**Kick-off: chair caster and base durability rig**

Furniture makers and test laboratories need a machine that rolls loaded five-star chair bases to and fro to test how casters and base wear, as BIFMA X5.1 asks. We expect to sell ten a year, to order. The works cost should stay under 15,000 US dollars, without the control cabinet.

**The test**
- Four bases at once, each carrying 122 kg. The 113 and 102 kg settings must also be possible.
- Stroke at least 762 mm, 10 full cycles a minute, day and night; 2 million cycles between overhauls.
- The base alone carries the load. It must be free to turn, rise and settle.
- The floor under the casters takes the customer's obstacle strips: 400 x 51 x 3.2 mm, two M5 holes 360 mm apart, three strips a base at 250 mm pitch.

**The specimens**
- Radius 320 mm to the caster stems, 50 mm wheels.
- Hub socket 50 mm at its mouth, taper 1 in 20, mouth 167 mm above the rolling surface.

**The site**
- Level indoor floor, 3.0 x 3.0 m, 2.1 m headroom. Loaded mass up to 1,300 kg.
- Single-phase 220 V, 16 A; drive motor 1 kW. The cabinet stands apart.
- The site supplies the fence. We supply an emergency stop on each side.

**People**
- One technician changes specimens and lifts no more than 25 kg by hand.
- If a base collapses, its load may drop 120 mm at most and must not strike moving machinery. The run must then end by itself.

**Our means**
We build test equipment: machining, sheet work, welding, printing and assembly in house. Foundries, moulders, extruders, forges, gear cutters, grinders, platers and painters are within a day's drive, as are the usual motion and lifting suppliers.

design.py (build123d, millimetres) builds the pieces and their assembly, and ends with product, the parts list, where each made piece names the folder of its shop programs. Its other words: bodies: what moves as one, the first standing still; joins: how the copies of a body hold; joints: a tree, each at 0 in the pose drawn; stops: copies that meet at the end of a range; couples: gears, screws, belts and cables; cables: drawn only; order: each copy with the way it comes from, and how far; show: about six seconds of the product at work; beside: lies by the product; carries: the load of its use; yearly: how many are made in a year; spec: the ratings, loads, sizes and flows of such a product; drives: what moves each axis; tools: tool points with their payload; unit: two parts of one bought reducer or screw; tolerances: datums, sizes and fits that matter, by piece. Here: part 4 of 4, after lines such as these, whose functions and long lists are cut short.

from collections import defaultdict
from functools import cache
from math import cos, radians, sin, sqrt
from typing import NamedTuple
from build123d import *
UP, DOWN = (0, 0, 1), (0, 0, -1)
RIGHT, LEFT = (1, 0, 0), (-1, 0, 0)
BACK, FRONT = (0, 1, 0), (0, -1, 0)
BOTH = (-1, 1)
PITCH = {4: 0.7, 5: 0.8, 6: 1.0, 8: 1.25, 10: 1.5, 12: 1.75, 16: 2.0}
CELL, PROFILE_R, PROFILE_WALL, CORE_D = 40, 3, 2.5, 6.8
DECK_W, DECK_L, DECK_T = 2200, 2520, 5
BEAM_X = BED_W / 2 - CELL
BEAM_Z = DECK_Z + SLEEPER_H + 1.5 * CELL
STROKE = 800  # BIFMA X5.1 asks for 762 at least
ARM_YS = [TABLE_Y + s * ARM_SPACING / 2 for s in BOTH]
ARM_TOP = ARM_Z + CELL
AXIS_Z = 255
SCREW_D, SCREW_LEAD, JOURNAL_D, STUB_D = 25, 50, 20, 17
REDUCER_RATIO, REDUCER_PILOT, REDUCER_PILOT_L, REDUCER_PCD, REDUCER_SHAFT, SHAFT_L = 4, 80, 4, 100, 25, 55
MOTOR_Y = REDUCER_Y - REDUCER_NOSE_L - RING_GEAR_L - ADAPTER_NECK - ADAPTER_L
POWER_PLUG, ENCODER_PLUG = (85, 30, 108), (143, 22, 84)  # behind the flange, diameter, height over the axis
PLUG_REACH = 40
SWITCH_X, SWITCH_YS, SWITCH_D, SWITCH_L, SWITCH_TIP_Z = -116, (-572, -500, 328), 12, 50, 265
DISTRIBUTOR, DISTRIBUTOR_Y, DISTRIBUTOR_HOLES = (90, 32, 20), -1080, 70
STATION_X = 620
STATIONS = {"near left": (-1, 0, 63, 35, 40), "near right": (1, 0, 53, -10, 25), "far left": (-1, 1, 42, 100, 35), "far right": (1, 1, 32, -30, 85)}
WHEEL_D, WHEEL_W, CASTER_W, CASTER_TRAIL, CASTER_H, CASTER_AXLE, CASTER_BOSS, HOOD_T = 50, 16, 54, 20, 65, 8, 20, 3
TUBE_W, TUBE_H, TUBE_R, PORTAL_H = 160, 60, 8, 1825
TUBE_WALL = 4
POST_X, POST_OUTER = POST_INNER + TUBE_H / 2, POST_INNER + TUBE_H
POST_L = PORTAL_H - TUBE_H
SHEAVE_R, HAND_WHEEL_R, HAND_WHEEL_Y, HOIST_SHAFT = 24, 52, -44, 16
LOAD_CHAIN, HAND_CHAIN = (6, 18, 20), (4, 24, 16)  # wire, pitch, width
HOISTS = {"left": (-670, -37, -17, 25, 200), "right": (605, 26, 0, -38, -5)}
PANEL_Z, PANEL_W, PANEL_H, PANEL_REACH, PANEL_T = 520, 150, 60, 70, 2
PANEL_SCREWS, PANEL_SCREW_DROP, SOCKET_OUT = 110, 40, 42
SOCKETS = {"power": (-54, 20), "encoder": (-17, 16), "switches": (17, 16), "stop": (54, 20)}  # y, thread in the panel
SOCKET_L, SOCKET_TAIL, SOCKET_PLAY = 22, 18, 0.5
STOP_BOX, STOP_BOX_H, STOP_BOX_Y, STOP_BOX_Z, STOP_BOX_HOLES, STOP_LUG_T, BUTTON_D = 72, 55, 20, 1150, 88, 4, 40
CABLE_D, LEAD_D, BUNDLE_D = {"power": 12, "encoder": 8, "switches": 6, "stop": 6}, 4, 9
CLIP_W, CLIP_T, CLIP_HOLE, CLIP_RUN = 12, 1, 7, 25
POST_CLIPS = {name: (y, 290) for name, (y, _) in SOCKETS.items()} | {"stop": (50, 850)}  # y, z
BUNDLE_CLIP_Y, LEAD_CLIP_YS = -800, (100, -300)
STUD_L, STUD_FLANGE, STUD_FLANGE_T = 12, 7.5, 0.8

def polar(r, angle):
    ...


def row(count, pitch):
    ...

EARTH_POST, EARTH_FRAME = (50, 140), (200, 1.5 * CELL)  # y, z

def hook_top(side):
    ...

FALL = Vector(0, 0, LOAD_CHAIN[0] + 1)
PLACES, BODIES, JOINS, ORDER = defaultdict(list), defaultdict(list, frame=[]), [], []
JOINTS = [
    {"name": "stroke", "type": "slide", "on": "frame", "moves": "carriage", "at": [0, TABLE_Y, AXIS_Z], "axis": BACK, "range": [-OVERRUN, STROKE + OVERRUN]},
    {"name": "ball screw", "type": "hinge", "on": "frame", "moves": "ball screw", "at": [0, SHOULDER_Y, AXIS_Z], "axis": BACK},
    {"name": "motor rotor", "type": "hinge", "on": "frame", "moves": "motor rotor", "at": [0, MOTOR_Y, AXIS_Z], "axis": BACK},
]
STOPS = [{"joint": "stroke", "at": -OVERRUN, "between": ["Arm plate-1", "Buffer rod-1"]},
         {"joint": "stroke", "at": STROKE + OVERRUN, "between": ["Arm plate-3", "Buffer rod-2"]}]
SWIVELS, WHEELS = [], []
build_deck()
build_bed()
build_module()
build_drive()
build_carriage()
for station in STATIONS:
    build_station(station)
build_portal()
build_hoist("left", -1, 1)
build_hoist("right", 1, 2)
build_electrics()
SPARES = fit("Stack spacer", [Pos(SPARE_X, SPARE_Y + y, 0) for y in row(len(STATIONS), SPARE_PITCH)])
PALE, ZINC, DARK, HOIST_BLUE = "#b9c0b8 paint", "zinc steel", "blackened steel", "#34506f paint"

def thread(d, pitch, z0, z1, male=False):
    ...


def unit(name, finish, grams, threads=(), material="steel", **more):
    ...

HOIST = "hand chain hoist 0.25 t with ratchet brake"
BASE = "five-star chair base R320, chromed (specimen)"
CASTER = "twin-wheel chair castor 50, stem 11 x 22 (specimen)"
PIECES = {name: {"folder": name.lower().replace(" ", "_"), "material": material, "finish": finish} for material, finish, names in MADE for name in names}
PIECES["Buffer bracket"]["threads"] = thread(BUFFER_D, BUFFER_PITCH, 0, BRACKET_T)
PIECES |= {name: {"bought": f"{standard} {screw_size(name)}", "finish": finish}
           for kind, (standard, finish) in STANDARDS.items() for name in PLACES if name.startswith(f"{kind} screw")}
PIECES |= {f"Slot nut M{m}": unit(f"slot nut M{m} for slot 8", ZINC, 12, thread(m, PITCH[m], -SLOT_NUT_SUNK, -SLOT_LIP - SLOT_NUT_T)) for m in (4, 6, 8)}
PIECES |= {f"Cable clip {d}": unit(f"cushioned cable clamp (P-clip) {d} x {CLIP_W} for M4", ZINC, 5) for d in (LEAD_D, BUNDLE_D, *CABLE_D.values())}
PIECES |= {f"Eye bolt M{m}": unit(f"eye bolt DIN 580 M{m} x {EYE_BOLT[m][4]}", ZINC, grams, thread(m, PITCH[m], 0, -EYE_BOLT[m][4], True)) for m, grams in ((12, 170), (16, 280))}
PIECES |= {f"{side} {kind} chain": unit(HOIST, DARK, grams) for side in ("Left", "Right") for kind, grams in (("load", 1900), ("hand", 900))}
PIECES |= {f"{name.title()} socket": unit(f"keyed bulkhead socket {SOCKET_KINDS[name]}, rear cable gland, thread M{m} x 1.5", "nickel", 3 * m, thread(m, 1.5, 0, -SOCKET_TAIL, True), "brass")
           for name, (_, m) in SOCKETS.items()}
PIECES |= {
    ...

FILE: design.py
    "Earth stud": unit(f"weld stud ISO 13918 M6 x {STUD_L}", "steel", 3, thread(6, PITCH[6], STUD_L, STUD_FLANGE_T, True)),
    "Earth nut": {"bought": "ISO4032 M6"},
    "Toothed washer M6": unit("toothed lock washer DIN 6798 A for M6", ZINC, 0.3),
    "Tube cap": unit("ribbed tube plug 160 x 60", "#b9c0b8 plastic", 40, material="LDPE"),
    "Stop nut": {"bought": "ISO4032 M10", "finish": PALE},
    "Chair base hub": unit(BASE, "black paint", 500),
    "Chair base leg": unit(BASE, "chrome", 380),
    "Caster stem": unit(CASTER, ZINC, 28),
    "Caster body": unit(CASTER, "black plastic", 40, material="PA6"),
    "Caster wheels": unit(CASTER, "black plastic", 55, material="PA6"),
    "Hoist frame": unit(HOIST, DARK, 1100),
    "Hoist wheels": unit(HOIST, DARK, 1650),
    "Hoist gear cover": unit(HOIST, HOIST_BLUE, 350),
    "Hoist wheel cover": unit(HOIST, HOIST_BLUE, 350),
    "Top hook": unit(HOIST, DARK, 220),
    "Load hook": unit(HOIST, DARK, 380),
    "Hook latch": unit(HOIST, DARK, 8),
}

# ---------------------------------------------------------------- cables


def cable(d, points, start, end, finish="black rubber"):
    points = [Vector(p) for p in points]
    ways = [Vector(start), *(((b - a).normalized() + (c - b).normalized()).normalized() for a, b, c in zip(points, points[1:], points[2:])), Vector(end)]
    return {"d": d, "finish": finish, "through": [["frame", list(p), list(way)] for p, way in zip(points, ways)]}


FLOOR_RUN = [(290, -1318), (395, -1358), (550, -1380), (740, -1365), (1000, -1360), (1145, -1295), (1178, -1155), (1198, -1035), (1190, -925), (1142, -770), (1128, -620), (1158, -415), (1180, -250)]


def through_post_clip(name):
    y, z = POST_CLIPS[name]
    return [(POST_OUTER + CABLE_D[name] / 2 + CLIP_T, y, z + dz) for dz in row(3, CLIP_RUN)]


def through_beam_clip(d, y, dx=0, dz=0):
    return [(CELL - BEAM_X + d / 2 + CLIP_T + dx, y - dy, BEAM_Z - d / 2 - CLIP_HOLE + dz) for dy in row(3, CLIP_RUN)]


def to_panel(socket, beside):
    """Along the floor, so far beside the power cable, and up the right post to a socket."""
    d = CABLE_D[socket]
    run = [Vector(x, y, d / 2) for x, y in FLOOR_RUN]
    ways = [b - a for a, b in zip([run[0], *run], [*run[1:], run[-1]])]
    x, y = POST_OUTER + SOCKET_OUT, SOCKETS[socket][0]
    return [*(p + way.normalized().cross(Vector(UP)) * beside for p, way in zip(run, ways)),
            (x + beside, y - 80, d / 2 + 8), (x + beside, y - 6, 110), *through_post_clip(socket), (x, y, PANEL_Z - SOCKET_TAIL)]


def switch_lead(y, k):
    x, z = CELL - BEAM_X + DISTRIBUTOR[2] / 2, BEAM_Z + 10 * (1 - k)
    points = [(SWITCH_X, y, SWITCH_TIP_Z - SWITCH_L), (SWITCH_X, y - 24, z + 2), (SWITCH_X, y - 60, z),
              *(p for at in LEAD_CLIP_YS if at < y for p in through_beam_clip(LEAD_D, at)),
              *through_beam_clip(BUNDLE_D, BUNDLE_CLIP_Y, *polar(0.6 * LEAD_D, 90 - 120 * k)), (x, DISTRIBUTOR_Y + DISTRIBUTOR[0] / 2, z)]
    return cable(LEAD_D, points, DOWN, FRONT)


def up_the_post(s):
    """From the back of a stop box, inside its post and into the top beam; the lead runs from left to right."""
    r, upright = TUBE_H / 2 - 2 * TUBE_WALL, (0, 0, -s)
    way = [(POST_OUTER + STOP_BOX_H / 4, STOP_BOX_Y, STOP_BOX_Z, RIGHT), (POST_X + r, STOP_BOX_Y, STOP_BOX_Z, RIGHT), (POST_X, STOP_BOX_Y, STOP_BOX_Z + r, upright),
           (POST_X, 0, POST_L - r, upright), (POST_X, 0, POST_L + 2 * TUBE_WALL, upright), (POST_X - r, 0, POST_L + TUBE_H / 2, RIGHT)]
    return [["frame", [s * x, y, z], list(heading)] for x, y, z, heading in way]

# The control cabinet (isolator, 16 A breaker, contactor, servo drive, braking resistor, PLC, safety relay) plugs into the connector panel.
# Servo drive output, 220 V three-phase, 5.6 A rated, 17 A peak: power socket, 4 x 2.5 mm2 screened cable with earth, motor. The level axis has no brake.
# Servo drive 5 V, 0.3 A, and serial line: encoder socket, screened cable, encoder.
# Cabinet supply 24 V, 2 A: switch socket, 5 x 0.34 mm2 trunk, distributor, near limit, home and far limit switch, each to a PLC input.
# Safety relay 24 V, two channels: stop socket, 4 x 0.5 mm2, right stop button, and in series through the portal the left one; it brakes the axis,
# then cuts the drive's torque and the contactor. The site's gate switch or light curtain goes to the relay's second input, in the cabinet.
# A fallen load drags on its spindle's nose with about 900 N: the PLC watches the drive's thrust, and ends the run on that rise.
# Earth: the motor through its cable; the cabinet's own 6 mm2 conductor lands on the post's welded stud, and a lead goes on to the deck frame.
CABLES = [
    cable(CABLE_D["power"], [(-PLUG_REACH, MOTOR_Y - POWER_PLUG[0], AXIS_Z + POWER_PLUG[2]), (-92, -1305, 335), (-55, -1362, 295), (30, -1366, 262), (115, -1322, 180), (205, -1302, 45),
               *to_panel("power", 0)], LEFT, UP),
    cable(CABLE_D["encoder"], [(-PLUG_REACH, MOTOR_Y - ENCODER_PLUG[0], AXIS_Z + ENCODER_PLUG[2]), (-70, -1354, 330), (-40, -1382, 300), (32, -1377, 262), (117, -1333, 180), (205, -1313, 45),
              *to_panel("encoder", 11)], LEFT, UP),
    cable(CABLE_D["switches"], [(CELL - BEAM_X + DISTRIBUTOR[2] / 2, DISTRIBUTOR_Y - DISTRIBUTOR[0] / 2, BEAM_Z), (-122, -1215, 215), (-112, -1290, 250), (-70, -1378, 268), (33, -1386, 258),
              (119, -1342, 178), (205, -1322, 44), *to_panel("switches", 19)], FRONT, UP),
    *(switch_lead(y, k) for k, y in enumerate(SWITCH_YS)),
    cable(CABLE_D["stop"], [(POST_OUTER + STOP_BOX_H / 2, STOP_BOX_Y + STOP_BOX / 4, STOP_BOX_Z - STOP_BOX / 2), *through_post_clip("stop")[::-1], (POST_OUTER + 20, 112, PANEL_Z - 20),
              (POST_OUTER + 32, 84, PANEL_Z - 62), (POST_OUTER + SOCKET_OUT, SOCKETS["stop"][0], PANEL_Z - SOCKET_TAIL)], DOWN, UP),
    {"d": CABLE_D["stop"], "finish": "black rubber", "through": [*up_the_post(-1), *reversed(up_the_post(1))]},
    cable(5, [(POST_OUTER + 3, EARTH_POST[0] + 17, EARTH_POST[1]), (POST_OUTER - 22, 165, EARTH_POST[1] - 5), (DECK_W / 2 + 3, EARTH_FRAME[0], EARTH_FRAME[1] + 17)], BACK, DOWN, "#8fae2a plastic"),
    *({"d": LOAD_CHAIN[0], "finish": DARK, "through": [[f"{side} trolley", list(hook_top(side) + FALL), DOWN], [f"{side} hook", list(hook_top(side)), DOWN]]} for side in HOISTS),
]

# ---------------------------------------------------------------- product

CHAIN_PER_DEGREE = radians(SHEAVE_R)
REVERSAL = 3 * CASTER_TRAIL


def rolling(stroke, swivel, rolled, base_turn):
    """The rig at a place in its cycle: the casters swing round at each reversal, and roll in between."""
    return {"stroke": stroke, **dict.fromkeys(SWIVELS, swivel), **dict.fromkeys(WHEELS, round(rolled / radians(WHEEL_D / 2))),
            **{f"{name} station.turn": s * base_turn for name, (s, *_) in STATIONS.items()}}


product = {
    "name": "Four-station linear axis chair caster test rig",
    "yearly": 10,
    "pieces": PIECES,
    "bodies": BODIES,
    "joins": JOINS,
    "joints": JOINTS,
    "stops": STOPS,
    "couples": [
        {"follows": "ball screw", "drive": "stroke", "ratio": -360 / SCREW_LEAD, "between": ["Ball screw-1", "Ball nut-1"], "unit": True},
        {"follows": "motor rotor", "drive": "ball screw", "ratio": REDUCER_RATIO, "between": ["Reducer sun-1", "Reducer carrier-1"], "unit": True},
        *({"follows": f"{side} hook", "drive": f"{side} hoist wheels", "ratio": CHAIN_PER_DEGREE, "drum": f"Hoist wheels-{k}"} for k, side in enumerate(HOISTS, 1)),
    ],
    # 4.8 N m x 4 x 0.97 x 0.9 x 2 pi / 0.05 m = 2.1 kN; the drive limits the peak to twice that; 2000 rpm / 4 x 50 mm = 415 mm/s
    "drives": [{"joint": "stroke", "by": ["Motor stator-1", "Motor rotor-1"], "rated": 2100, "peak": 4200, "speed": 415, "brake": False}],
    "tools": [{"on": f"Bush-{k}", "at": [s * STATION_X, ARM_YS[arm], ARM_TOP], "payload_kg": 125} for k, (s, arm, *_) in enumerate(STATIONS.values(), 1)],
    "cables": CABLES,
    "order": ORDER,
    "show": [
        {"move": rolling(REVERSAL, 180, 0, 0), "seconds": 0.5},
        {"move": rolling(STROKE, 180, STROKE - REVERSAL, 25), "seconds": 2},
        {"move": rolling(STROKE - REVERSAL, 360, STROKE - REVERSAL, 25), "seconds": 0.5},
        {"move": rolling(0, 360, 2 * (STROKE - REVERSAL), 0), "seconds": 2},
        {"move": {f"{side} trolley": s * STATION_X - HOISTS[side][0] for s, side in zip(BOTH, HOISTS)}, "seconds": 1},
    ],
    "beside": SPARES,
    "tolerances": {"together": [["Bridge", "Spine"], ["Spine", "Table"], ["Bridge", "Table"]]},
    "carries": [{"on": [f"Eye bolt M16-{k}"], "newtons": 2450} for k in (1, 2)],  # the portal's working load, twice a stack
    "spec": {"grams": 1050000, "volts": 220, "watts": 1000},  # the mass is an estimate, with the four test loads
}
